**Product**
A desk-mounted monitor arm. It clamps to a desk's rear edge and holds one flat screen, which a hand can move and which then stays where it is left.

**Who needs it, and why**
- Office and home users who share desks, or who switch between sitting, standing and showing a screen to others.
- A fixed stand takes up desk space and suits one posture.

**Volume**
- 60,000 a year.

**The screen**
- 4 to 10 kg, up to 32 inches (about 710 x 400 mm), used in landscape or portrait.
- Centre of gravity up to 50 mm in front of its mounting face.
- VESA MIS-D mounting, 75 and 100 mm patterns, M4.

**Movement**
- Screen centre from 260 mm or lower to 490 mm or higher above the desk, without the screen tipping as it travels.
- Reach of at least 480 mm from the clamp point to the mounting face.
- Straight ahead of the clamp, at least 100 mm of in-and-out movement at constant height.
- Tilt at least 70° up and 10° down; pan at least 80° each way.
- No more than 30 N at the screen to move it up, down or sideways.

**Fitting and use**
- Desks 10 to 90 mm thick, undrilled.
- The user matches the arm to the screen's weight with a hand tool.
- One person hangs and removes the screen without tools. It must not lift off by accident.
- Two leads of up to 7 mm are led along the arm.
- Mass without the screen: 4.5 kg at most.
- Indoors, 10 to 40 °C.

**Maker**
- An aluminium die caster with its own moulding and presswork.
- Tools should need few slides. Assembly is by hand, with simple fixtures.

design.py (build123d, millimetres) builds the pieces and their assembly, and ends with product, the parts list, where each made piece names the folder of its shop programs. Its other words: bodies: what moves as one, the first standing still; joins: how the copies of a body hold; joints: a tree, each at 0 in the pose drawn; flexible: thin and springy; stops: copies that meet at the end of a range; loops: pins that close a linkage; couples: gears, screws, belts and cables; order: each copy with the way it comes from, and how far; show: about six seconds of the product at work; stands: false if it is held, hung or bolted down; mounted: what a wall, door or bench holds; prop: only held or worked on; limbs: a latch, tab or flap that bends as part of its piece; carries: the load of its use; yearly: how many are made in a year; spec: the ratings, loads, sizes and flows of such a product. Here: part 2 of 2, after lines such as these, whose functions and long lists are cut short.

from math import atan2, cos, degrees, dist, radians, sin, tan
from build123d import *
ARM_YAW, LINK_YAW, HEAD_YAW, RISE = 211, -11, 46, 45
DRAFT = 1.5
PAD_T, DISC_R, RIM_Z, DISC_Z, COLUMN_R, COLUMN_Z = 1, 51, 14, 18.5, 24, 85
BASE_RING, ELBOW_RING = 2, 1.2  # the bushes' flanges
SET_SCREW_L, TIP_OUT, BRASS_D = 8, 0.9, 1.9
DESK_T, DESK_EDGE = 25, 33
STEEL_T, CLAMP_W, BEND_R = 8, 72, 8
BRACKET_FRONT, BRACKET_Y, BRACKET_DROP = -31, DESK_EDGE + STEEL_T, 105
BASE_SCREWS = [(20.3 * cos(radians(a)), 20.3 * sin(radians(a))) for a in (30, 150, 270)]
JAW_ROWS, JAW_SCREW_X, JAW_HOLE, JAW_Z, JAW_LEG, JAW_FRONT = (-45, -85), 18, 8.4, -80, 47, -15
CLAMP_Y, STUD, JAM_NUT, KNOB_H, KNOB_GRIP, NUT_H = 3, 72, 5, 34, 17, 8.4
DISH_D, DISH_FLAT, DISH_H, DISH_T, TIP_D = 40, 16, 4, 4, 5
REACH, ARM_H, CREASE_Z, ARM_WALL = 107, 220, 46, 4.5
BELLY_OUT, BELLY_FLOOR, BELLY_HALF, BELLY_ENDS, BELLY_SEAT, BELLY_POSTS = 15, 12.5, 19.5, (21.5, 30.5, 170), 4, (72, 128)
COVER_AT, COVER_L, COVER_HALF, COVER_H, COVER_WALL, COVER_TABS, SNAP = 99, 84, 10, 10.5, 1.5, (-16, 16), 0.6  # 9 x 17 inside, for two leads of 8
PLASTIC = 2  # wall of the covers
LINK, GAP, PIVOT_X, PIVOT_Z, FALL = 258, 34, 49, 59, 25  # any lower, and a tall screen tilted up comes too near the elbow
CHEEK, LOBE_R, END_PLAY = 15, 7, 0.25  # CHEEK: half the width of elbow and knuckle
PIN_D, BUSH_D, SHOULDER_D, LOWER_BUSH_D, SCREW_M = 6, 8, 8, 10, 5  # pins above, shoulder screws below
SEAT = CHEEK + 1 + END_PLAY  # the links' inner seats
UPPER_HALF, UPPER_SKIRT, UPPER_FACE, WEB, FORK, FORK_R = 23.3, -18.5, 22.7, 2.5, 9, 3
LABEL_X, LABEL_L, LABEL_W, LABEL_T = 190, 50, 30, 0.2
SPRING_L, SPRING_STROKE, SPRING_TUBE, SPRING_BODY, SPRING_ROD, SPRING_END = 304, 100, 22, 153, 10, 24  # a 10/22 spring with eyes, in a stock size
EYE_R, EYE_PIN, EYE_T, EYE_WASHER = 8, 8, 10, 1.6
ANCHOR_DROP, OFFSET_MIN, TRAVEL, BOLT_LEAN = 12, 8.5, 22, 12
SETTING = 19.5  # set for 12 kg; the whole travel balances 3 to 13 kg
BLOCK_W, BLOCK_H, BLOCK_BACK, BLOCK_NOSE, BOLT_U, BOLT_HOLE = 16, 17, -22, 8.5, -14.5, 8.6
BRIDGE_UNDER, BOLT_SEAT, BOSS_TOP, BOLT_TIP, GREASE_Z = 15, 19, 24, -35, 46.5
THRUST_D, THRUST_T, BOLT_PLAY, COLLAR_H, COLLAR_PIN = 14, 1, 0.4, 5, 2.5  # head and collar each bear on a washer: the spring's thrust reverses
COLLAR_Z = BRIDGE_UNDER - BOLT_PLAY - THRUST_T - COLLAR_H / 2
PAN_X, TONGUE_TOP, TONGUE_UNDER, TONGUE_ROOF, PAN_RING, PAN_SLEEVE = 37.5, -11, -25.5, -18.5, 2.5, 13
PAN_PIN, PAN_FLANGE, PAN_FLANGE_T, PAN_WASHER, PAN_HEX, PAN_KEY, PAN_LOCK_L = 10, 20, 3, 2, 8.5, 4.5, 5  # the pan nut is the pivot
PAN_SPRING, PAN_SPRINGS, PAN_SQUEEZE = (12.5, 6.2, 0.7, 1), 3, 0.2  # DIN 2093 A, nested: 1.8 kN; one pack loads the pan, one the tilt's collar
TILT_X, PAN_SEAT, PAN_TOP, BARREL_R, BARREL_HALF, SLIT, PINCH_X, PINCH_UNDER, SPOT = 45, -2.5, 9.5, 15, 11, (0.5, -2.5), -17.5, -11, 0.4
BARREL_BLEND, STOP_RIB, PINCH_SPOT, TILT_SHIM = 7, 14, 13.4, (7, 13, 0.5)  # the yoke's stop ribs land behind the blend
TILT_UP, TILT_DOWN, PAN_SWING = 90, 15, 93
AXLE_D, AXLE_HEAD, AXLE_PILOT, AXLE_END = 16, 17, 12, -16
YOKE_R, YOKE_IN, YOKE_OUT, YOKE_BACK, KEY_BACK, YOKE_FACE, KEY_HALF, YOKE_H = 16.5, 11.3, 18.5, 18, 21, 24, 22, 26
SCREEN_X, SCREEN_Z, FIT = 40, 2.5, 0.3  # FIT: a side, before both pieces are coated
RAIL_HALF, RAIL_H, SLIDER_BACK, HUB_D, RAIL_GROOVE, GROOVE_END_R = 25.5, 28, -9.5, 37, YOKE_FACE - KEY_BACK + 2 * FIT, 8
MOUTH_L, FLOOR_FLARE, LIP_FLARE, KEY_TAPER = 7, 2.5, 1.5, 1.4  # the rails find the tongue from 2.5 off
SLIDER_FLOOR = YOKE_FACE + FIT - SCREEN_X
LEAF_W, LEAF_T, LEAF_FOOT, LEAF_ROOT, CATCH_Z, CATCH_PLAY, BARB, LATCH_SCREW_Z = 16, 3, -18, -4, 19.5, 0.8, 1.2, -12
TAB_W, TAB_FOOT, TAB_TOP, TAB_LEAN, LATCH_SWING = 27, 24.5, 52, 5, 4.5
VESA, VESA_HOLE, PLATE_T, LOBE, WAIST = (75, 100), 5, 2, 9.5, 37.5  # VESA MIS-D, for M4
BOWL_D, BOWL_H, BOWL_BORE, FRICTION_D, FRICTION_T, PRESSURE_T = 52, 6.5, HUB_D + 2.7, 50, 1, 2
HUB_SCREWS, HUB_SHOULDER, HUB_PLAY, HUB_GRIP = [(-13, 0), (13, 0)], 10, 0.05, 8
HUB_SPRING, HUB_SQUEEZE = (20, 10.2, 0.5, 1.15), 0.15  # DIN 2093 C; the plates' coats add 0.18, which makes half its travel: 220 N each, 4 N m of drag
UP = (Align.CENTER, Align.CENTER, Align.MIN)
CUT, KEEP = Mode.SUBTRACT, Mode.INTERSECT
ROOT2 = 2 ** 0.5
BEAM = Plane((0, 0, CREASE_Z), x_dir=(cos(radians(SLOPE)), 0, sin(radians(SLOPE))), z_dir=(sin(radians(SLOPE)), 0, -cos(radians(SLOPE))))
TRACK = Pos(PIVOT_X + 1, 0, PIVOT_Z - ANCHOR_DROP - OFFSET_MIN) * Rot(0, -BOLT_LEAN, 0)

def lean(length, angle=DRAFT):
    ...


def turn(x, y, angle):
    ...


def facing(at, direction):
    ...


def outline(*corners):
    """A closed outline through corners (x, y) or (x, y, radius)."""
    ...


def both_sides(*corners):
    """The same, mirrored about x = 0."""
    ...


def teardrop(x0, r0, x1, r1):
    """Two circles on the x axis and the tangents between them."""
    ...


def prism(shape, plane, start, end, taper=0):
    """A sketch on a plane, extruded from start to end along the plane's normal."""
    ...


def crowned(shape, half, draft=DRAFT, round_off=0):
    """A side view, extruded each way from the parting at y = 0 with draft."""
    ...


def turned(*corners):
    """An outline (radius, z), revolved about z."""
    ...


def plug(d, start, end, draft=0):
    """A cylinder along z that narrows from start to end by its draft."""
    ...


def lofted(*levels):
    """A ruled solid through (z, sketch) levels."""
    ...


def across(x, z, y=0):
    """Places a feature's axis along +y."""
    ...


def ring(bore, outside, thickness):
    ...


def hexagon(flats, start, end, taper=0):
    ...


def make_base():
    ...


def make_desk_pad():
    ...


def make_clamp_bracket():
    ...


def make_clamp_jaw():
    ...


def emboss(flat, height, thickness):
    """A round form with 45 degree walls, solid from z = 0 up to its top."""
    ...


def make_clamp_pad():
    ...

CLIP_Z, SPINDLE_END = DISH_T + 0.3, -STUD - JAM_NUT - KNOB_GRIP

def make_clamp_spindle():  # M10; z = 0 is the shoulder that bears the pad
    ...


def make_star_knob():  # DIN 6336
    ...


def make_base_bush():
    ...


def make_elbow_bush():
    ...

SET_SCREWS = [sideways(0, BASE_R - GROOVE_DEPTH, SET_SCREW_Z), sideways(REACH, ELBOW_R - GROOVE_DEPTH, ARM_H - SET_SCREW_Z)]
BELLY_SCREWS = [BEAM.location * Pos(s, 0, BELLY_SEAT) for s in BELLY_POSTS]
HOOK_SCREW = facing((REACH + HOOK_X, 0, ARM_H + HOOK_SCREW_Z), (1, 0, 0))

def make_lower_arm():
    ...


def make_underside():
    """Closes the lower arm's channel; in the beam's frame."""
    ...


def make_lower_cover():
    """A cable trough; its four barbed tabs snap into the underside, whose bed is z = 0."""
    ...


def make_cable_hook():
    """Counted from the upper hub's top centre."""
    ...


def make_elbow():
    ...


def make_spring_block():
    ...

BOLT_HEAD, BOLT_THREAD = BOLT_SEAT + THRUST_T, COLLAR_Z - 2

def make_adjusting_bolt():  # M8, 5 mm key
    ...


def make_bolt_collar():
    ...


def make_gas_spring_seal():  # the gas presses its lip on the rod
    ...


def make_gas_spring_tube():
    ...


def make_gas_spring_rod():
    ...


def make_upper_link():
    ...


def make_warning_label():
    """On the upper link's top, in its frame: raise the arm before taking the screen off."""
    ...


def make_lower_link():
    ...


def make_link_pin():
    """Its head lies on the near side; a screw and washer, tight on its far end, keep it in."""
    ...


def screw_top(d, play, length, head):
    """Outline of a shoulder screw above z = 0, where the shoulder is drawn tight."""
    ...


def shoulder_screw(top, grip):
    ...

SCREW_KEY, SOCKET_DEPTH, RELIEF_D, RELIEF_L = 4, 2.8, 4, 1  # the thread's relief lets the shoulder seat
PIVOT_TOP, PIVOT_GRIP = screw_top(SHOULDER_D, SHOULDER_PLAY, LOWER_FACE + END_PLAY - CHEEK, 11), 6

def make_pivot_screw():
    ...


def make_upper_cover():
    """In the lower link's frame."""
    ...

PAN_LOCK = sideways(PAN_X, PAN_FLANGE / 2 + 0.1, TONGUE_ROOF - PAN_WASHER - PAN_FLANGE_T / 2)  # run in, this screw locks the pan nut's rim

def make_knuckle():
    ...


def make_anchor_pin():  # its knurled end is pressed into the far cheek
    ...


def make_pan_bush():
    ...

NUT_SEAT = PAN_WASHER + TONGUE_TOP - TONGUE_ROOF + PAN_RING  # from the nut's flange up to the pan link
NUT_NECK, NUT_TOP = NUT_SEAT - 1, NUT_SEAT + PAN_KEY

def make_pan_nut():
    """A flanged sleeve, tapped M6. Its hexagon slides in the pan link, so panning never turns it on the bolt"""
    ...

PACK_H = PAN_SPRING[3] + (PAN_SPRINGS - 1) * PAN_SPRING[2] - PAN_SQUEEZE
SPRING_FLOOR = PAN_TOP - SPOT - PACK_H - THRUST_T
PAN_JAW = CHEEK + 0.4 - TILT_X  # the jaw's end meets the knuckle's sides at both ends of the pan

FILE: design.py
def pan_link_casting():
    heel, back, seat = [turn(PAN_TOP, z, -TILT_DOWN) for z in (-YOKE_R, -9)], -TILT_X - CHEEK - 2, PAN_SEAT - 0.7
    with BuildSketch() as side:
        add(outline((back, PAN_TOP), (back, seat), (PAN_JAW, seat), (PAN_JAW, PINCH_UNDER), (-10, PINCH_UNDER), (-4, -15.5), *heel, (0, PAN_TOP)))
        Circle(BARREL_R)
        fillet(side.vertices().sort_by_distance((-BARREL_R, PAN_TOP, 0))[0], BARREL_BLEND)  # the screen hangs on this neck
    slit = outline((PAN_JAW - 2.5, -5), (PAN_JAW + 3, SLIT[0]), (0, SLIT[0]), (0, SLIT[1]), (PAN_JAW + 4.5, SLIT[1]), (PAN_JAW - 1, -7))
    with BuildSketch() as plan:
        add(teardrop(-TILT_X, CHEEK, -24, BARREL_HALF))
        add(outline((-30, -BARREL_HALF), (20, -BARREL_HALF), (20, BARREL_HALF), (-30, BARREL_HALF)))
    with BuildPart() as link:
        add(crowned(side.sketch, CHEEK + 1))
        add(crowned(slit, CHEEK + 1, -DRAFT), mode=CUT)
        with Locations(across(0, 0)):
            add(turned((0, -20), (AXLE_D / 2 - 0.1, -20), (AXLE_D / 2 - 0.7, 0), (AXLE_D / 2 - 0.1, 20), (0, 20)), mode=CUT)
        add(prism(plan.sketch, Plane.XY, -25, 25), mode=KEEP)
        with Locations((-TILT_X, 0)):
            add(turned((7.6, PAN_SEAT - 1), (12.2, PAN_SEAT - 1), (11.8, PAN_TOP - 4.5, 1.5), (8, SPRING_FLOOR - 3, 1)), mode=CUT)
            add(hexagon(PAN_HEX + 0.15, PAN_SEAT + PAN_KEY + 0.8, PAN_SEAT - 1, -DRAFT), mode=CUT)
            add(plug(5.8, PAN_SEAT - 1, PAN_TOP - 2, 2.5), mode=CUT)
    return link.part

def make_pan_link():
    with BuildPart() as link:
        add(pan_link_casting())
        with Locations(across(0, 0)):
            add(plug(AXLE_D, -CHEEK, CHEEK), mode=CUT)
        with Locations((-TILT_X, 0)):
            add(plug(2 * CHEEK + 0.4, PAN_SEAT, PAN_SEAT - 2), mode=CUT)
            add(plug(THRUST_D + 0.4, SPRING_FLOOR, PAN_TOP), mode=CUT)  # for the disc springs
            add(plug(6.2, PAN_SEAT, PAN_TOP), mode=CUT)
        with Locations((PINCH_X, 0)):
            add(plug(PINCH_SPOT, PINCH_UNDER + SPOT, -20), mode=CUT)
            add(plug(6.6, PINCH_UNDER, -1), mode=CUT)
            add(plug(6, -1, PAN_TOP), mode=CUT)
    return link.part


AXLE_NECK = YOKE_IN + 0.7
AXLE = [(0, AXLE_END), (AXLE_PILOT / 2 - 0.02, AXLE_END, 0.6), (AXLE_PILOT / 2 - 0.02, -YOKE_IN), (AXLE_D / 2 - 0.02, -YOKE_IN, 0.6), (AXLE_D / 2 - 0.02, AXLE_NECK),
        (AXLE_HEAD / 2 + 0.04, AXLE_NECK), (AXLE_HEAD / 2 + 0.04, YOKE_OUT - 0.5), (0, YOKE_OUT - 0.5)]


def make_tilt_axle():  # its knurled head is pressed into the far cheek
    return turned(*AXLE)


def yoke_casting():
    length = YOKE_BACK + YOKE_R
    with BuildPart() as cheeks:
        add(prism(outline((YOKE_BACK, YOKE_R + 0.3), (-YOKE_R, YOKE_R - 0.3, 16), (-YOKE_R, 0.3 - YOKE_R, 16), (YOKE_BACK, -YOKE_R - 0.3)), Plane.XZ, -20, 20))
        add(prism(outline((YOKE_BACK, YOKE_OUT), (-YOKE_R, YOKE_OUT - lean(length, 1)), (-YOKE_R, lean(length, 1) - YOKE_OUT), (YOKE_BACK, -YOKE_OUT)), Plane.XY, -20, 20), mode=KEEP)
        with BuildPart(mode=CUT):  # a crescent bevel on each cheek
            with Locations(across(4, 0)):
                for side in (-1, 1):
                    add(turned((17, side * (YOKE_OUT + 0.1)), (23, side * (YOKE_OUT - 4.5)), (23, side * (YOKE_OUT + 0.1))))
            split(bisect_by=Plane.YZ.offset(4), keep=Keep.BOTTOM)
        with BuildPart(mode=CUT):  # the gap, less two ribs that stop the tilt
            add(prism(outline((YOKE_BACK, YOKE_IN), (-YOKE_R, YOKE_IN + lean(length, 1)), (-YOKE_R, -lean(length, 1) - YOKE_IN), (YOKE_BACK, -YOKE_IN)), Plane.XY, -20, 20))
            for side in (-1, 1):
                add(prism(outline((YOKE_BACK, side * 20), (PAN_TOP, side * 20), (PAN_TOP, side * STOP_RIB), (YOKE_BACK, side * (STOP_RIB - 0.5))), Plane.XZ, -20, 20), mode=CUT)
    with BuildPart() as yoke:
        add(cheeks.part)
        with BuildPart():  # the tongue; its thin edges are the keys that the slider's rails hold
            add(prism(both_sides((KEY_HALF, -YOKE_H + 0.5, 1), (KEY_HALF, YOKE_H, GROOVE_END_R)), Plane.YZ, YOKE_FACE, YOKE_BACK, 2))
            add(prism(both_sides((YOKE_OUT, YOKE_BACK), (YOKE_OUT + 0.1, KEY_BACK), (30, KEY_BACK), (30, 30)), Plane.YX, -30, 30), mode=KEEP)
            for side in (-1, 1):  # the keys' tops are tapered
                add(prism(outline((KEY_BACK, YOKE_H - 9), (KEY_BACK + KEY_TAPER, YOKE_H), (KEY_BACK, YOKE_H)), Plane.XZ, side * (YOKE_OUT + 0.1), side * 30), mode=CUT)
        add(prism(both_sides((14, -YOKE_H + 4, 2), (14, SCREEN_Z + CATCH_Z + CATCH_PLAY, 2)), Plane.YZ, YOKE_FACE, YOKE_FACE - 2.8, 3), mode=CUT)  # the latch catches in this recess
    return yoke.part


def make_yoke():
    with BuildPart() as yoke:
        add(yoke_casting())
        with Locations(across(0, 0)):
            add(plug(AXLE_HEAD, 0, YOKE_OUT), mode=CUT)
            add(plug(AXLE_PILOT, 0, AXLE_END - 0.3), mode=CUT)
    return yoke.part


LEAF_X = SLIDER_FLOOR + LEAF_T
HUB_END = SLIDER_BACK + 2 * FRICTION_T + PLATE_T - 0.5  # short of the stack: the pressure plate floats on the hub screws' shoulders
HUB_TOP = screw_top(HUB_SHOULDER, HUB_PLAY, -HUB_END - BOWL_H + FRICTION_T + PRESSURE_T + HUB_SPRING[3] - HUB_SQUEEZE, 14)
KEY_TOP = YOKE_H - SCREEN_Z - 0.2  # the grooves' round ends sit on the keys


def make_hub_screw():  # drawn tight on the hub, it squeezes its disc spring by a set amount
    return shoulder_screw(HUB_TOP, HUB_GRIP)


def groove_section(flare):
    half, back, front = KEY_HALF + FIT + flare, SLIDER_FLOOR - RAIL_GROOVE - flare * LIP_FLARE, SLIDER_FLOOR + flare * FLOOR_FLARE
    return outline((back, -half), (front, -half), (front, half), (back, half))


def slider_mouth():
    return lofted((-RAIL_H, groove_section(1)), (MOUTH_L - RAIL_H, groove_section(0)))


def slider_casting():
    lip, gap = YOKE_BACK - SCREEN_X, YOKE_OUT + 0.1 + FIT
    with BuildPart() as slider:
        add(prism(both_sides((RAIL_HALF, -RAIL_H, 1.5), (RAIL_HALF, RAIL_H, 1.5)), Plane.YZ, SLIDER_BACK, lip, DRAFT))
        add(prism(outline((SLIDER_FLOOR, gap), (lip, gap + 0.3), (lip, -gap - 0.3), (SLIDER_FLOOR, -gap)), Plane.XY, -30, 30), mode=CUT)
        add(slider_mouth(), mode=CUT)
        add(prism(both_sides((gap + 2, -RAIL_H), (gap, MOUTH_L - RAIL_H)), Plane.YZ, lip, SLIDER_FLOOR - 1), mode=CUT)
        for foot, depth in ((LEAF_FOOT - 0.4, LEAF_T), (LEAF_ROOT, LEAF_T + 2.1)):  # the latch's bed, and its room to bend
            add(prism(both_sides((LEAF_W / 2 + 0.4, foot, 1), (LEAF_W / 2 + 0.4, RAIL_H)), Plane.YZ, SLIDER_FLOOR, SLIDER_FLOOR + depth, 3), mode=CUT)
        add(prism(both_sides((TAB_W / 2 + 1, KEY_TOP - 3, 1), (TAB_W / 2 + 1, RAIL_H + 3)), Plane.YZ, SLIDER_FLOOR - 1, SLIDER_BACK, 2), mode=CUT)
        with Locations(facing((0, 0, 0), (1, 0, 0))):  # the hub that the plate turns on
            add(plug(HUB_D, SLIDER_BACK, HUB_END, 2))
            add(plug(HUB_D - 6, HUB_END, SLIDER_BACK + 1, 5), mode=CUT)
        with Locations(*[facing((0, y, z), (1, 0, 0)) for y, z in HUB_SCREWS]):  # cored bosses
            add(plug(HUB_SHOULDER + 0.6, SLIDER_BACK, HUB_END, 2))
            add(plug(3.9, HUB_END, SLIDER_FLOOR + 2, 3), mode=CUT)
        with Locations(facing((0, 0, LATCH_SCREW_Z), (1, 0, 0))):
            add(plug(8, SLIDER_BACK, HUB_END, 2))
    return slider.part


def make_slider():
    with BuildPart() as slider:
        add(slider_casting())
        add(prism(both_sides((KEY_HALF + FIT, -RAIL_H - 1), (KEY_HALF + FIT, KEY_TOP, GROOVE_END_R)), Plane.YZ, SLIDER_FLOOR, SLIDER_FLOOR - RAIL_GROOVE), mode=CUT)
        for places, d in ((HUB_SCREWS, SCREW_M), ([(0, LATCH_SCREW_Z)], 3)):
            with Locations(*[facing((0, y, z), (1, 0, 0)) for y, z in places]):
                add(plug(d, 0, SLIDER_FLOOR), mode=CUT)
    return slider.part


LATCH_SCREW = facing((SLIDER_FLOOR, 0, LATCH_SCREW_Z), (-1, 0, 0))
LATCH_BACK = [(SLIDER_FLOOR, LEAF_FOOT), (SLIDER_FLOOR, RAIL_H), (SLIDER_FLOOR - TAB_LEAN, TAB_TOP)]


def make_latch():
    """In the slider's frame: pressing the tab toward the screen draws the barb out of the yoke."""
    x = SLIDER_FLOOR
    with BuildPart() as latch:
        add(prism(outline(*LATCH_BACK, *[(u + LEAF_T, z) for u, z in reversed(LATCH_BACK)]), Plane.XZ, -20, 20))
        add(prism(both_sides((LEAF_W / 2, LEAF_FOOT, 1), (LEAF_W / 2, TAB_FOOT, 1), (TAB_W / 2, TAB_FOOT, 1), (TAB_W / 2 - 1, TAB_TOP, 2)), Plane.YZ, x - 10, x + 5), mode=KEEP)
        add(prism(outline((x, CATCH_Z), (x - BARB - FIT, CATCH_Z), (x - BARB - FIT, CATCH_Z - 0.8), (x, CATCH_Z - 5)), Plane.XZ, -6, 6))
        with GridLocations(0, 5.5, 1, 5):
            add(prism(outline((x + 1, TAB_FOOT + 0.5), (x - 2.8, TAB_FOOT + 0.5), (x - 2.8, 41), (x - 2, 41)), Plane.XZ, -0.6, 0.6))
        with Locations(LATCH_SCREW):
            CounterSinkHole(1.7, 3.36, LEAF_T, 90)
    return latch.part


def vesa_outline():
    """Four lobes, joined by hollow arcs."""
    half = VESA[1] / 2
    centre = (2 * half ** 2 - (WAIST - LOBE) ** 2) / (2 * (half - WAIST + LOBE))
    reach = LOBE / (centre - WAIST + LOBE)
    a, b = half + (centre - half) * reach, half * (1 - reach)
    with BuildSketch() as shape:
        with BuildLine():
            for angle in range(0, 360, 90):
                ThreePointArc(turn(a, -b, angle), turn(WAIST, 0, angle), turn(a, b, angle))
                ThreePointArc(turn(a, b, angle), turn(half * ROOT2 + LOBE, 0, angle + 45), turn(b, a, angle))
        make_face()
    return shape.sketch


def make_vesa_plate():
    with BuildPart() as plate:
        add(prism(vesa_outline(), Plane.XY, 0, PLATE_T))
        add(emboss(BOWL_D, BOWL_H, PLATE_T))
        Cone(BOWL_D / 2 + BOWL_H, BOWL_D / 2, BOWL_H, align=UP, mode=CUT)
        Hole(BOWL_BORE / 2)
        for pitch in VESA:
            with GridLocations(pitch, pitch, 2, 2):
                Hole(VESA_HOLE / 2)
    return plate.part


def make_friction_disc():  # the collars of the two discs are the plate's bush
    bore, collar, top = HUB_D / 2 + 0.1, BOWL_BORE / 2 - 0.2, FRICTION_T + PLATE_T / 2 - 0.15
    return turned((bore, 0), (FRICTION_D / 2, 0), (FRICTION_D / 2, FRICTION_T), (collar, FRICTION_T), (collar, top), (bore, top))


def make_pressure_plate():
    with BuildPart() as plate:
        Cylinder(FRICTION_D / 2, PRESSURE_T, align=UP)
        with Locations(*HUB_SCREWS):
            Hole(HUB_SHOULDER / 2 + 0.1)
    return plate.part



def screw(d, length, head, height, key, round_off):
    with BuildPart() as part:
        add(turned((0, -length), (d / 2, -length), (d / 2, 0), (head / 2, 0), (head / 2, height, round_off), (0, height)))
        add(hexagon(key, 0.4 * height, height), mode=CUT)
    return part.part


def button_screw(d, length):
    head, key = {3: (5.7, 2), 4: (7.6, 2.5), 6: (10.5, 4), 8: (14, 5)}[d]
    return screw(d, length, head, 0.55 * d, key, 0.45 * d)


def countersunk_screw(d, length):
    with BuildPart() as part:
        add(turned((0, -length), (d / 2, -length), (d / 2, -0.62 * d), (1.12 * d, 0), (0, 0)))
        add(hexagon(0.65 * d, -0.35 * d, 0), mode=CUT)
    return part.part


def make_set_screw():  # z = 0 is the end of its brass tip
    with BuildPart() as part:
        add(plug(4, TIP_OUT, SET_SCREW_L))
        chamfer(part.edges().filter_by(GeomType.CIRCLE), 0.42)
        add(plug(BRASS_D, 0, TIP_OUT + 1), mode=CUT)
        add(hexagon(2, SET_SCREW_L - 2.5, SET_SCREW_L), mode=CUT)
    return part.part


def make_set_screw_tip():
    with BuildPart() as tip:
        add(plug(BRASS_D, 0, TIP_OUT + 1))
        chamfer(tip.edges().sort_by(Axis.Z)[0], 0.15)
    return tip.part


def nut(d, flats, height):
    with BuildPart() as part:
        add(hexagon(flats, 0, height))
        Hole(d / 2)
    return part.part


def make_pan_lock():
    with BuildPart() as part:
        add(plug(4, -PAN_LOCK_L, 0))
        chamfer(part.edges().sort_by(Axis.Z)[0], 0.45)
        add(hexagon(2, -2, 0), mode=CUT)
    return part.part


def make_collar_pin():  # it springs open against its hole
    with BuildPart() as pin:
        Cylinder(COLLAR_PIN / 2 + 0.05, 12)
        Hole(COLLAR_PIN / 2 - 0.5)
        Box(COLLAR_PIN, 0.3, 12, align=(Align.MIN, Align.CENTER, Align.CENTER), mode=CUT)
    return pin.part


def e_clip(groove, outside, thickness):
    with BuildPart() as clip:
        add(ring(groove, outside, thickness))
        Box(outside, 0.85 * groove, 2, align=(Align.MAX, Align.CENTER, Align.CENTER), mode=CUT)
    return clip.part


def flanged_bush(bore, outside, flange, length):
    return turned((bore / 2, 1 - length), (outside / 2, 1 - length), (outside / 2, 0), (flange / 2, 0), (flange / 2, 1), (bore / 2, 1))


def disc_spring(outside, bore, thickness, height):  # unloaded; its outer edge stands on z = 0
    edge = 0.12 * thickness
    return turned((outside / 2, 0, edge), (outside / 2, thickness, edge), (bore / 2, height, edge), (bore / 2, height - thickness, edge))

def make_monitor():
    # The user's 22 inch screen
    with BuildPart() as monitor:
        add(prism(both_sides((255, -170, 4), (255, 135, 4)), Plane.YZ, 29, 43))
        chamfer(monitor.faces().sort_by(Axis.X)[0].edges(), 3)
        add(prism(both_sides((82, -170, 6), (82, 61, 6)), Plane.YZ, 0, 29))
        fillet(monitor.faces().sort_by(Axis.X)[0].edges(), 3)
        add(prism(both_sides((75, -142), (75, -81)), Plane.YZ, 0, 22), mode=CUT)  # connector bay
        add(prism(outline((-56, -171), (65, -171), (65, -142), (-56, -142)), Plane.YZ, 0, 16), mode=CUT)  # seat of its own stand
        for y, z, w, h in ((58, -156, 15, 8), (29, -146, 11, 4), (-32, -146, 13, 4), (23, -165, 9, 4), (-26, -165, 8, 4), (0, -83, 116, 2)):
            with Locations((21, y, z)):
                Box(12, w, h, mode=CUT)
        with Locations(Plane.YZ):
            with GridLocations(VESA[1], VESA[1], 2, 2):
                add(plug(4, 0, 10), mode=CUT)
    return monitor.part


def make_desk():
    """A piece of the desk's rear edge."""
    return prism(both_sides((110, -90), (110, DESK_EDGE)), Plane.XY, -DESK_T, 0)


# Where the bodies stand
BASE = Pos(0, 0, DESK_T + DISH_H + DISH_T + STUD + JAM_NUT + KNOB_H)

CLAMP = BASE * Pos(0, CLAMP_Y, -DESK_T - DISH_H - DISH_T)
KNOB = CLAMP * Pos(0, 0, -STUD - JAM_NUT) * Rot(180, 0, 0)
ARM = BASE * Pos(0, 0, COLUMN_Z + BASE_RING) * Rot(0, 0, ARM_YAW)
ELBOW = ARM * Pos(REACH, 0, ARM_H + ELBOW_RING) * Rot(0, 0, LINK_YAW - ARM_YAW)
A, B = ELBOW * Pos(PIVOT_X, 0, PIVOT_Z), ELBOW * Pos(PIVOT_X, 0, PIVOT_Z - GAP)
UPPER, LOWER = A * Rot(0, -RISE, 0), B * Rot(0, -RISE, 0)
C = UPPER * Pos(LINK, 0, 0) * Rot(0, RISE, 0)
D, ANCHOR = C * Pos(0, 0, -GAP), C * Pos(0, 0, -ANCHOR_DROP)
BOLT, BLOCK = ELBOW * TRACK * Pos(BOLT_U, 0, 0), ELBOW * TRACK * Pos(0, 0, -SETTING)
SPAN = (ANCHOR.position - BLOCK.position).length
ROD = ELBOW * Pos((ELBOW.inverse() * BLOCK).position) * Rot(0, 90 - degrees(atan2(ANCHOR.position.Z - BLOCK.position.Z, dist(tuple(ANCHOR.position)[:2], tuple(BLOCK.position)[:2]))), 0)
TUBE = ROD * Pos(0, 0, SPAN) * Rot(0, 180, 0)
PAN = C * Pos(PAN_X, 0, TONGUE_TOP)
HEAD = PAN * Rot(0, 0, HEAD_YAW - LINK_YAW) * Pos(TILT_X, 0, PAN_RING - PAN_SEAT)
PAN_BOLT, PINCH = HEAD * Pos(-TILT_X, 0, 0), HEAD * Pos(PINCH_X, 0, PINCH_UNDER + SPOT) * Rot(180, 0, 0)
PACKS = PAN_BOLT * Pos(0, 0, SPRING_FLOOR + THRUST_T), PINCH * Pos(0, 0, TILT_SHIM[2])
SCREEN = HEAD * Pos(SCREEN_X, 0, SCREEN_Z)
PLATE = SCREEN * Plane((0, 0, 0), x_dir=(0, 1, 0), z_dir=(-1, 0, 0)).location
FLIP = Rot(180, 0, 0)
PRESSURE_Z = BOWL_H - FRICTION_T - PRESSURE_T


def outward(pivot, side, y):
    return pivot * Pos(0, side * y, 0) * Rot(-90 * side, 0, 0)


if __name__ == "__main__":
    assembly = Compound(children=[
        BASE * make_base(),  # Base-1
        BASE * make_desk_pad(),  # Desk pad-1
        BASE * make_clamp_bracket(),  # Clamp bracket-1
        *[BASE * Pos(x, y, PAD_T) * FLIP * countersunk_screw(5, 20) for x, y in BASE_SCREWS],  # Base screw
        BASE * make_clamp_jaw(),  # Clamp jaw-1
        BASE * Pos(0, CLAMP_Y, JAW_Z) * nut(10, 16, NUT_H),  # Weld nut-1
        *[BASE * across(x, JAW_ROWS[0], BRACKET_Y + STEEL_T) * button_screw(8, 16) for x in (-JAW_SCREW_X, JAW_SCREW_X)],  # Jaw screw
        CLAMP * make_clamp_spindle(),  # Clamp spindle-1
        CLAMP * Pos(0, 0, -STUD - JAM_NUT) * nut(10, 16, JAM_NUT),  # Jam nut-1
        KNOB * make_star_knob(),  # Star knob-1
        CLAMP * Pos(0, 0, DISH_H + DISH_T) * FLIP * make_clamp_pad(),  # Clamp pad-1
        CLAMP * Pos(0, 0, CLIP_Z) * e_clip(4, 9, 0.7),  # Pad clip-1
        BASE * make_desk(),  # Desk-1
        ARM * make_lower_arm(),  # Lower arm-1
        ARM * make_base_bush(),  # Base bush-1
        ARM * Pos(REACH, 0, ARM_H) * Rot(0, 180, 0) * make_elbow_bush(),  # Elbow bush-1
        *[ARM * place * make_set_screw() for place in SET_SCREWS],  # Set screw
        *[ARM * place * make_set_screw_tip() for place in SET_SCREWS],  # Set screw tip
        ARM * BEAM.location * make_underside(),  # Underside-1
        *[ARM * place * Pos(0, 0, PLASTIC) * button_screw(4, 10) for place in BELLY_SCREWS],  # Underside screw
        ARM * BEAM.location * Pos(COVER_AT, 0, BELLY_FLOOR) * make_lower_cover(),  # Lower cover-1
        ARM * Pos(REACH, 0, ARM_H) * make_cable_hook(),  # Cable hook-1
        ARM * HOOK_SCREW * countersunk_screw(3, 8),  # Hook screw-1
        ELBOW * make_elbow(),  # Elbow-1
        BOLT * make_adjusting_bolt(),  # Adjusting bolt-1
        *[place * ring(8.1, THRUST_D, THRUST_T) for place in (BOLT * Pos(0, 0, BOLT_SEAT), BOLT * Pos(0, 0, COLLAR_Z + COLLAR_H / 2), PAN_BOLT * Pos(0, 0, SPRING_FLOOR))],  # Thrust washer
        BOLT * Pos(0, 0, COLLAR_Z) * make_bolt_collar(),  # Bolt collar-1
        BOLT * Pos(0, 0, COLLAR_Z) * Rot(0, 90, 0) * make_collar_pin(),  # Collar pin-1
        BLOCK * make_spring_block(),  # Spring block-1
        BLOCK * across(0, 0, -BLOCK_W / 2) * plug(EYE_PIN, 0, BLOCK_W),  # Block pin-1
        ROD * make_gas_spring_rod(),  # Gas spring rod-1
        TUBE * make_gas_spring_tube(),  # Gas spring tube-1
        TUBE * make_gas_spring_seal(),  # Gas spring seal-1
        UPPER * make_upper_link(),  # Upper link-1
        *[outward(pivot, side, CHEEK) * flanged_bush(PIN_D, BUSH_D, 12, 6) for pivot in (A, C) for side in (-1, 1)],  # Upper bush
        *[outward(pivot, -1, UPPER_FACE) * make_link_pin() for pivot in (A, C)],  # Link pin
        *[outward(pivot, 1, UPPER_FACE + END_PLAY) * ring(3.2, 9, 0.8) for pivot in (A, C)],  # Pin washer
        *[outward(pivot, 1, UPPER_FACE + END_PLAY + 0.8) * button_screw(3, 8) for pivot in (A, C)],  # Pin screw
        UPPER * make_warning_label(),  # Warning label-1
        LOWER * make_lower_link(),  # Lower link-1
        *[outward(pivot, side, SEAT) * FLIP * flanged_bush(SHOULDER_D, LOWER_BUSH_D, 15, 4) for pivot in (B, D) for side in (-1, 1)],  # Lower bush
        *[outward(pivot, side, CHEEK) * make_pivot_screw() for pivot in (B, D) for side in (-1, 1)],  # Pivot screw
        LOWER * make_upper_cover(),  # Upper cover-1
        C * make_knuckle(),  # Knuckle-1
        ANCHOR * across(0, 0) * make_anchor_pin(),  # Anchor pin-1
        *[outward(ANCHOR, side, EYE_T / 2 + 0.1) * ring(8.4, 16, EYE_WASHER) for side in (-1, 1)],  # Eye washer
        PAN * make_pan_bush(),  # Pan bush-1
        HEAD * make_pan_link(),  # Pan link-1
        PAN_BOLT * Pos(0, 0, PAN_TOP - SPOT) * button_screw(6, 30),  # Pan bolt-1
        *[pack * Pos(0, 0, n * PAN_SPRING[2]) * disc_spring(*PAN_SPRING) for pack in PACKS for n in range(PAN_SPRINGS)],  # Pan spring
        C * Pos(PAN_X, 0, TONGUE_ROOF) * FLIP * ring(10.5, PAN_FLANGE, PAN_WASHER),  # Pan washer-1
        PAN_BOLT * Pos(0, 0, PAN_SEAT - NUT_SEAT) * make_pan_nut(),  # Pan nut-1
        C * PAN_LOCK * Pos(0, 0, PAN_LOCK_L) * make_pan_lock(),  # Pan lock-1
        PINCH * ring(*TILT_SHIM),  # Tilt washer-1
        PINCH * Pos(0, 0, TILT_SHIM[2] + PACK_H) * button_screw(6, 22),  # Tilt screw-1
        HEAD * across(0, 0) * make_tilt_axle(),  # Tilt axle-1
        HEAD * make_yoke(),  # Yoke-1
        SCREEN * make_slider(),  # Slider-1
        SCREEN * make_latch(),  # Latch-1
        SCREEN * LATCH_SCREW * countersunk_screw(3, 8),  # Latch screw-1
        *[PLATE * place * make_friction_disc() for place in (Pos(0, 0, BOWL_H + PLATE_T + FRICTION_T) * FLIP, Pos(0, 0, BOWL_H - FRICTION_T))],  # Friction disc
        PLATE * make_vesa_plate(),  # VESA plate-1
        PLATE * Pos(0, 0, PRESSURE_Z) * make_pressure_plate(),  # Pressure plate-1
        *[PLATE * Pos(x, y, PRESSURE_Z) * FLIP * disc_spring(*HUB_SPRING) for x, y in HUB_SCREWS],  # Disc spring
        *[PLATE * Pos(x, y, -HUB_END) * FLIP * make_hub_screw() for x, y in HUB_SCREWS],  # Hub screw
        SCREEN * make_monitor(),  # Monitor-1
        *[PLATE * Pos(x * VESA[1] / 2, y * VESA[1] / 2, PLATE_T) * screw(4, 10, 8, 3.1, 2.5, 1.7) for x in (-1, 1) for y in (-1, 1)],  # Monitor screw
    ])


def at(frame, *point):
    return [round(v, 3) for v in (frame * Pos(*point or (0, 0, 0))).position]


def way(frame, *direction):
    return [round(v, 5) for v in (frame * Pos(*direction)).position - frame.position]


def hinge(name, on, moves, frame, axis, **more):
    return {"name": name, "type": "hinge", "on": on, "moves": moves, "at": at(frame), "axis": way(frame, *axis), **more}


def slide(name, on, moves, frame, axis, **more):
    return {**hinge(name, on, moves, frame, axis, **more), "type": "slide"}


def put(copy, frame, direction, travel=40):
    return {"put": [copy] if isinstance(copy, str) else copy, "from": way(frame, *direction), "travel": travel}


def group(name, first, *steps):
    return {"group": name, "steps": [{"put": [first] if isinstance(first, str) else first}, *steps]}


def copies(name, *numbers):
    return [f"{name}-{n}" for n in numbers or (1,)]


def made(name, material, finish, **more):
    return {name: {"folder": name.lower().replace(" ", "_"), "material": material, "finish": finish, **more}}


def thread(male, d, pitch, start, end):
    return {"male": male, "d": d, "pitch": pitch, "from": list(start), "to": list(end)}


def cheek_threads(x, z):
    return [thread(False, SCREW_M, 0.8, (x, side * CHEEK, z), (x, side * (CHEEK - PIVOT_GRIP), z)) for side in (-1, 1)]


X, Y, Z, MINUS_X, MINUS_Y, MINUS_Z = (1, 0, 0), (0, 1, 0), (0, 0, 1), (-1, 0, 0), (0, -1, 0), (0, 0, -1)
WHITE, BLACK, ZINC = "#f2f2f0 paint", "#1c1c1c plastic", "zinc steel"
GAS_SPRING = f"gas spring with eyes {SPRING_ROD}/{SPRING_TUBE}, stroke {SPRING_STROKE}, length {SPRING_L}, 1000 N, damped over its whole outward stroke"  # filled and damped to order
SET_SCREW = f"set screw with brass tip M4 x {SET_SCREW_L}, socket 2"
BUSH = {"material": "filled pa6 with solid lubricant", "finish": "light grey plastic", "grams": 0.25}
DISC = {"material": "spring steel 51CrV4", "finish": "phosphated, dark grey", "flexible": True}
BOLT_PITCH, CLAMP_PITCH = 1.25, 1.5
PAN_NOW = HEAD_YAW - LINK_YAW
SWIVEL = [180 - ARM_YAW, 360 - ARM_YAW]  # along the desk's edge, to either side
CLAMP_OPEN = -JAW_Z - NUT_H - DESK_T - DISH_H - DISH_T  # until the pad meets the nut

product = {
    "name": "Gas-spring monitor arm",
    "yearly": 60000,
    "pieces": {
        **made("Base", "aluminium A380", WHITE),
        **made("Lower arm", "aluminium A380", WHITE),
        **made("Elbow", "aluminium A380", WHITE, threads=cheek_threads(PIVOT_X, PIVOT_Z - GAP)),
        **made("Upper link", "aluminium A380", WHITE),
        **made("Lower link", "aluminium A380", WHITE),
        **made("Knuckle", "aluminium A380", WHITE, threads=cheek_threads(0, -GAP)),
        **made("Pan link", "aluminium A380", WHITE),
        **made("Yoke", "aluminium A380", WHITE),
        **made("Slider", "aluminium A380", WHITE, threads=[thread(False, SCREW_M, 0.8, (HUB_END, y, z), (SLIDER_FLOOR, y, z)) for y, z in HUB_SCREWS]),
        **made("Clamp bracket", "structural steel S355", WHITE),  # bracket and jaw are the cold-forming grade S355MC, which bears their bend
        **made("Clamp jaw", "structural steel S355", WHITE),
        **made("Clamp pad", "mild steel S235", ZINC),
        **made("VESA plate", "mild steel S235", WHITE),
        **made("Pressure plate", "structural steel S355", ZINC),
        **made("Desk pad", "rubber EPDM", "black rubber"),
        **made("Base bush", "acetal (POM)", BLACK),
        **made("Elbow bush", "acetal (POM)", BLACK),
        **made("Pan bush", "acetal (POM)", BLACK),
        **made("Friction disc", "acetal (POM)", "white plastic"),
        **made("Underside", "ABS", "#f2f2f0 plastic"),
        **made("Lower cover", "ABS", BLACK),
        **made("Cable hook", "PA6-GF30", BLACK),
        **made("Upper cover", "ABS", "#303030 plastic"),
        **made("Latch", "PA6", "#ebe7dc plastic"),
        **made("Spring block", "sintered steel", "blackened steel", threads=[thread(False, 8, BOLT_PITCH, (BOLT_U, 0, -BLOCK_H / 2), (BOLT_U, 0, BLOCK_H / 2))]),
        **made("Adjusting bolt", "bolt steel 23MnB4", "blackened steel", threads=[thread(True, 8, BOLT_PITCH, (0, 0, BOLT_TIP), (0, 0, BOLT_THREAD))]),
        **made("Bolt collar", "sintered steel", "blackened steel"),
        **made("Pan nut", "cold-heading steel C10C", ZINC, threads=[thread(False, 6, 1, (0, 0, -PAN_FLANGE_T), (0, 0, NUT_TOP))]),
        **made("Hub screw", "bolt steel 23MnB4", ZINC, threads=[thread(True, SCREW_M, 0.8, (0, 0, -HUB_GRIP), (0, 0, -RELIEF_L))]),
        **made("Link pin", "cold-heading steel C10C", WHITE),
        **made("Pivot screw", "bolt steel 23MnB4", ZINC, threads=[thread(True, SCREW_M, 0.8, (0, 0, -PIVOT_GRIP), (0, 0, -RELIEF_L))]),
        **made("Tilt axle", "cold-heading steel C10C", ZINC),
        **made("Anchor pin", "cold-heading steel C10C", ZINC),
        **made("Clamp spindle", "cold-heading steel C10C", ZINC, threads=[thread(True, 10, CLAMP_PITCH, (0, 0, SPINDLE_END), (0, 0, 0))]),
        "Gas spring tube": {"bought": GAS_SPRING, "material": "mild steel S235", "finish": "black paint", "grams": 148},
        "Gas spring seal": {"bought": GAS_SPRING, "material": "rubber NBR", "finish": "black rubber", "grams": 0.5, "flexible": True},
        "Gas spring rod": {"bought": GAS_SPRING, "material": "steel C35", "finish": "chrome", "grams": 113},
        "Star knob": {"bought": "star knob 50, M10 threaded bush, DIN 6336", "material": "pa6, glass-filled", "finish": "black plastic", "grams": 42, "threads": [thread(False, 10, CLAMP_PITCH, (0, 0, 0), (0, 0, KNOB_GRIP + 1))]},
        "Set screw": {"bought": SET_SCREW, "material": "steel, 45H", "finish": "black steel", "grams": 0.46, "threads": [thread(True, 4, 0.7, (0, 0, TIP_OUT), (0, 0, SET_SCREW_L))]},
        "Set screw tip": {"bought": SET_SCREW, "material": "brass", "finish": "brass", "grams": 0.046},
        "Upper bush": {"bought": "flanged plain bush 6 x 8 x 6, flange 12, plastic", **BUSH},
        "Lower bush": {"bought": "flanged plain bush 8 x 10 x 4, flange 15, plastic", **BUSH},
        "Thrust washer": {"bought": "shim ring 8 x 14 x 1, steel, DIN 988", "material": "steel strip, cold rolled", "finish": "steel", "grams": 0.8},
        "Tilt washer": {"bought": "shim ring 7 x 13 x 0.5, steel, DIN 988", "material": "steel strip, cold rolled", "finish": "steel", "grams": 0.37},
        "Collar pin": {"bought": "slotted spring pin ISO 8752 2.5 x 12, heavy duty, 4.38 kN", "material": "spring steel", "finish": "oiled spring steel", "grams": 0.27, "flexible": True},
        "Disc spring": {"bought": "disc spring DIN 2093 C, 20 x 10.2 x 0.5, 254 N", **DISC, "grams": 0.91},
        "Pan spring": {"bought": "disc spring DIN 2093 A, 12.5 x 6.2 x 0.7, 660 N", **DISC, "grams": 0.51},
        "Pan washer": {"bought": "plastic washer M10, 10.5 x 20 x 2, nylon", "material": "pa66", "finish": "white nylon", "grams": 0.5},
        "Pan lock": {"bought": "ISO4026 M4x5", "finish": ZINC},
        "Eye washer": {"bought": "plastic washer M8, 8.4 x 16 x 1.6, nylon", "material": "pa66", "finish": "white nylon", "grams": 0.3},
        "Pin washer": {"bought": "large or penny washer ISO7093 M3, 9 x 0.8, zinc steel", "material": "mild steel", "finish": ZINC, "grams": 0.35},
        "Warning label": {"bought": f"self-adhesive warning label {LABEL_L} x {LABEL_W}, raise the arm before taking the screen off", "material": "polyester film", "finish": "#f2c200 plastic", "grams": 0.4},
        "Weld nut": {"bought": "ISO4032 M10", "finish": WHITE},  # bare when welded, and coated with the jaw
        **{name: {"bought": size} for name, size in {
            "Base screw": "ISO10642 M5x20", "Jaw screw": "ISO7380 M8x16", "Jam nut": "ISO4035 M10", "Pad clip": "DIN6799 4", "Hook screw": "ISO10642 M3x8",
            "Block pin": "ISO2338 8x16", "Pin screw": "ISO7380 M3x8", "Latch screw": "ISO10642 M3x8",
            "Pan bolt": "ISO7380 M6x30", "Tilt screw": "ISO7380 M6x22", "Underside screw": "ISO7380 M4x10"}.items()},
        "Monitor screw": {"bought": "ISO7045 M4x10"},

        "Monitor": {"bought": "22 inch monitor, VESA 100", "prop": True, "material": "ABS", "finish": "#dfe1e8 plastic", "grams": 4000},
        "Desk": {"bought": "desk top, 25 mm", "prop": True, "material": "MDF", "finish": "#d0d0cd paint"},
    },
    "bodies": {
        "base": ["Base-1"],
        "clamp screw": ["Clamp spindle-1", "Jam nut-1", "Star knob-1", "Pad clip-1"],
        "clamp pad": ["Clamp pad-1"],
        "lower arm": ["Lower arm-1", "Base bush-1", "Elbow bush-1", "Underside-1", "Lower cover-1", "Cable hook-1", "Hook screw-1", *copies("Set screw", 1, 2), *copies("Set screw tip", 1, 2), *copies("Underside screw", 1, 2)],
        "elbow": ["Elbow-1", "Thrust washer-1", *copies("Upper bush", 1, 2), *copies("Pivot screw", 1, 2)],
        "bolt": ["Adjusting bolt-1", "Bolt collar-1", "Collar pin-1", "Thrust washer-2"],
        "block": ["Spring block-1", "Block pin-1"],
        "spring rod": ["Gas spring rod-1"],
        "spring tube": ["Gas spring tube-1", "Gas spring seal-1"],
        "upper link": ["Upper link-1", "Warning label-1", *copies("Link pin", 1, 2), *copies("Pin washer", 1, 2), *copies("Pin screw", 1, 2)],
        "lower link": ["Lower link-1", "Upper cover-1", *copies("Lower bush", 1, 2, 3, 4)],
        "knuckle": ["Knuckle-1", "Anchor pin-1", "Pan bush-1", "Pan washer-1", "Pan lock-1", *copies("Eye washer", 1, 2), *copies("Upper bush", 3, 4), *copies("Pivot screw", 3, 4)],
        "pan link": ["Pan link-1", "Pan bolt-1", "Thrust washer-3", *copies("Pan spring", 1, 2, 3, 4, 5, 6), "Pan nut-1", "Tilt washer-1", "Tilt screw-1"],
        "yoke": ["Yoke-1", "Tilt axle-1"],
        "slider": ["Slider-1", "Latch-1", "Latch screw-1", "Pressure plate-1", *copies("Friction disc", 1, 2), *copies("Disc spring", 1, 2), *copies("Hub screw", 1, 2)],
        "screen": ["VESA plate-1", "Monitor-1", *copies("Monitor screw", 1, 2, 3, 4)],
    },

    "joins": [
        ["Desk pad-1", "Base-1", "glue"], ["Warning label-1", "Upper link-1", "glue"], ["Weld nut-1", "Clamp jaw-1", "weld"],
        ["Block pin-1", "Spring block-1", "press"],  # an m6 dowel is only a light press; the pocket's walls keep it in
        ["Anchor pin-1", "Knuckle-1", "press"], ["Tilt axle-1", "Yoke-1", "press"],  # both knurled
        *[[bush, "Elbow-1", "press"] for bush in copies("Upper bush", 1, 2)],
        *[[bush, "Knuckle-1", "press"] for bush in copies("Upper bush", 3, 4)],
        *[[bush, "Lower link-1", "press"] for bush in copies("Lower bush", 1, 2, 3, 4)],
        ["Collar pin-1", "Adjusting bolt-1", "press"], ["Collar pin-1", "Bolt collar-1", "press"],
        ["Lower cover-1", "Underside-1", "snap"], ["Upper cover-1", "Lower link-1", "snap"], ["Base bush-1", "Lower arm-1", "snap"],
        # Pivot, pin and hub screws are drawn tight; they, the pan bolt and the tilt screw carry a dry locking patch, which is not listed
    ],
    "joints": [
        # Without the desk the clamp closes further, to 8 mm; moving the jaw to the bracket's lower holes adds 40 mm, and is no joint
        {**hinge("clamp", "base", "clamp screw", CLAMP, Z, range=[-360 * CLAMP_OPEN / CLAMP_PITCH, 0]), "type": "screw", "pitch": CLAMP_PITCH},
        hinge("pad", "clamp screw", "clamp pad", CLAMP, Z),
        # Both swivels are greased; the set screws' tips add the drag that is wanted
        hinge("swivel", "base", "lower arm", ARM, Z, range=SWIVEL, holds_by=["Set screw tip-1", "Base-1"]),
        hinge("elbow", "lower arm", "elbow", ELBOW, Z, holds_by=["Set screw tip-2", "Elbow-1"]),
        # The gas spring has no lock: it balances the load, and the friction of its seal, its eyes and the bushes (11 N or more) holds the rest (5 N at most)
        hinge("lift", "elbow", "upper link", A, MINUS_Y, range=[-RISE - FALL, 0], holds_by=["Gas spring seal-1", "Gas spring rod-1"]),
        hinge("lower pivot", "elbow", "lower link", B, MINUS_Y),
        hinge("front pivot", "upper link", "knuckle", C, MINUS_Y),
        hinge("adjust", "elbow", "bolt", BOLT, Z, range=[-360 * SETTING / BOLT_PITCH, 360 * (TRAVEL - SETTING) / BOLT_PITCH], after={"lift": -RISE, "swivel": 0, "elbow": 0}),
        slide("block", "elbow", "block", BLOCK, Z, range=[SETTING - TRAVEL, SETTING]),
        hinge("spring eye", "block", "spring rod", BLOCK, MINUS_Y),
        slide("spring", "spring rod", "spring tube", ROD, Z, range=[SPRING_L - SPRING_STROKE - SPAN, SPRING_L - SPAN]),
        hinge("pan", "knuckle", "pan link", PAN, Z, range=[-PAN_SWING - PAN_NOW, PAN_SWING - PAN_NOW], holds_by=["Pan link-1", "Pan bush-1"]),
        # The axle is greased; the disc springs under the tilt screw's head keep the collar tight as it wears or warms
        hinge("tilt", "pan link", "yoke", HEAD, MINUS_Y, range=[-TILT_DOWN, TILT_UP], holds_by=["Pan link-1", "Tilt axle-1"]),
        # Only a hand holds the screen part-way up; its weight seats it, and there the latch locks it
        slide("release", "yoke", "slider", SCREEN, Z, range=[0, 2 * RAIL_H], comes_out=True, after={"latch": LATCH_SWING}, holds_by="hand"),
        hinge("rotate", "slider", "screen", SCREEN, X, holds_by=["Friction disc-2", "VESA plate-1"]),
    ],
    "limbs": [{"name": "latch", "of": "Latch-1", "box": [[-25, -TAB_W, LEAF_ROOT], [-5, TAB_W, TAB_TOP + 1]], "at": at(SCREEN, LEAF_X - LEAF_T / 2, 0, LEAF_ROOT), "axis": way(SCREEN, *Y), "range": [0, LATCH_SWING]}],
    "loops": [
        {"between": ["lower link", "knuckle"], "at": at(D), "axis": way(D, *Y)},
        {"between": ["spring tube", "knuckle"], "at": at(ANCHOR), "axis": way(ANCHOR, *Y)},
    ],
    "couples": [{"follows": "block", "drive": "adjust", "ratio": -BOLT_PITCH / 360, "between": ["Spring block-1", "Adjusting bolt-1"]}],
    "stops": [
        *[{"joint": "swivel", "at": end, "between": ["Lower arm-1", "Base-1"]} for end in SWIVEL],
        *[{"joint": "lift", "at": end, "between": ["Upper link-1", "Lower link-1"]} for end in (0, -RISE - FALL)],
        *[{"joint": "tilt", "at": end, "between": ["Yoke-1", "Pan link-1"]} for end in (-TILT_DOWN, TILT_UP)],
        *[{"joint": "pan", "at": end - PAN_NOW, "between": ["Pan link-1", "Knuckle-1"]} for end in (-PAN_SWING, PAN_SWING)],
        {"joint": "release", "at": 0, "between": ["Slider-1", "Yoke-1"]},
    ],
    "order": [
        {"put": ["Base-1"]},
        put("Clamp bracket-1", BASE, MINUS_Z), put(copies("Base screw", 1, 2, 3), BASE, MINUS_Z), put("Desk pad-1", BASE, MINUS_Z, 10),
        group("jaw", "Clamp jaw-1", put("Weld nut-1", BASE, Z), put("Clamp spindle-1", BASE, MINUS_Z, 80), put("Jam nut-1", BASE, MINUS_Z), put("Star knob-1", BASE, MINUS_Z),
              put("Clamp pad-1", BASE, Z), put("Pad clip-1", BASE, X, 6)),
        put("@jaw", BASE, MINUS_Y, 100), put(copies("Jaw screw", 1, 2), BASE, Y),
        put("Desk-1", BASE, MINUS_Y, 100),  # the user slides the open clamp onto the desk and then tightens it
        group("lower arm", "Lower arm-1", put("Base bush-1", ARM, MINUS_Z, 45), put("Elbow bush-1", ARM, Z),
              *[put(copy, ARM * BEAM.location, Z) for copy in ("Underside-1", copies("Underside screw", 1, 2), "Lower cover-1")], put("Cable hook-1", ARM, X), put("Hook screw-1", ARM, X)),
        put("@lower arm", BASE, Z, 55), put(["Set screw-1", "Set screw tip-1"], ARM, MINUS_Y),
        group("spring", ["Gas spring tube-1", "Gas spring seal-1", "Gas spring rod-1"], put("Spring block-1", BLOCK, MINUS_X), put("Block pin-1", BLOCK, Y)),
        group("knuckle", "Knuckle-1", put("Upper bush-3", C, MINUS_Y), put("Upper bush-4", C, Y), put("Pan bush-1", C, Z), put("Pan lock-1", C, MINUS_Y)),
        group("lower link", "Lower link-1", *[put(f"Lower bush-{n}", LOWER, Y if n % 2 else MINUS_Y, 6) for n in (1, 2, 3, 4)]),
        group("head", "Pan link-1", *[put(copy, HEAD, MINUS_Z) for copy in ("Tilt washer-1", *copies("Pan spring", 4, 5, 6), "Tilt screw-1")], put("Yoke-1", HEAD, X), put("Tilt axle-1", HEAD, Y)),
        group("upper arm", "Elbow-1", put("Upper bush-1", A, MINUS_Y), put("Upper bush-2", A, Y), put("@spring", BLOCK, X, 60),
              put("Thrust washer-1", BOLT, Z), put("Thrust washer-2", BOLT, X, 30), put("Bolt collar-1", BOLT, X, 30), put("Adjusting bolt-1", BOLT, Z, 70), put("Collar pin-1", BOLT, X, 30),  # the spring is swung down on its eye, clear of the punch
              put("@knuckle", C, X), put(copies("Eye washer", 1, 2), C, MINUS_X, 18), put("Anchor pin-1", C, Y),  # pinned extended; a fixture then compresses the spring until both links are on
              put("@lower link", LOWER, MINUS_Z, 60), put(copies("Pivot screw", 1, 3), B, MINUS_Y), put(copies("Pivot screw", 2, 4), B, Y),
              put("Upper link-1", UPPER, Z), put(copies("Link pin", 1, 2), A, MINUS_Y, 60), put(copies("Pin washer", 1, 2), A, Y), put(copies("Pin screw", 1, 2), A, Y),
              put("Upper cover-1", LOWER, MINUS_Z), put("Warning label-1", UPPER, Z, 10),
              put("@head", C, Z), put("Pan washer-1", C, MINUS_Z), put("Pan nut-1", C, MINUS_Z),
              *[put(copy, C, Z) for copy in ("Thrust washer-3", *copies("Pan spring", 1, 2, 3), "Pan bolt-1")]),
        put("@upper arm", BASE, Z), put(["Set screw-2", "Set screw tip-2"], ARM, MINUS_Y),
        group("screen", "Slider-1", put("Latch-1", SCREEN, MINUS_X), put("Latch screw-1", SCREEN, MINUS_X), put("Friction disc-1", SCREEN, X), put("VESA plate-1", SCREEN, X), put("Friction disc-2", SCREEN, X),
              put("Pressure plate-1", SCREEN, X), put(copies("Disc spring", 1, 2), SCREEN, X), put(copies("Hub screw", 1, 2), SCREEN, X), put("Monitor-1", SCREEN, X), put(copies("Monitor screw", 1, 2, 3, 4), SCREEN, MINUS_X)),
        put("@screen", SCREEN, Z, 60),
    ],
    "show": [
        {"move": {"lift": -55, "pan": -40, "swivel": 0}, "seconds": 1.5},
        {"move": {"lift": -20, "swivel": 35, "elbow": -30, "tilt": 25}, "seconds": 1.5},
        {"move": {"rotate": 90, "tilt": 0}, "seconds": 1.5},
        {"move": {"lift": 0, "pan": 0, "swivel": 0, "elbow": 0, "rotate": 0}, "seconds": 1.5},
    ],
    "stands": False,
    "mounted": ["Desk-1"],
    "carries": [{"on": ["VESA plate-1"], "newtons": 80}],  # with the 4 kg screen, the rated 12 kg
    "spec": {"mates": [["VESA plate-1", "VESA 100"], ["VESA plate-1", "VESA 75"]]},
}
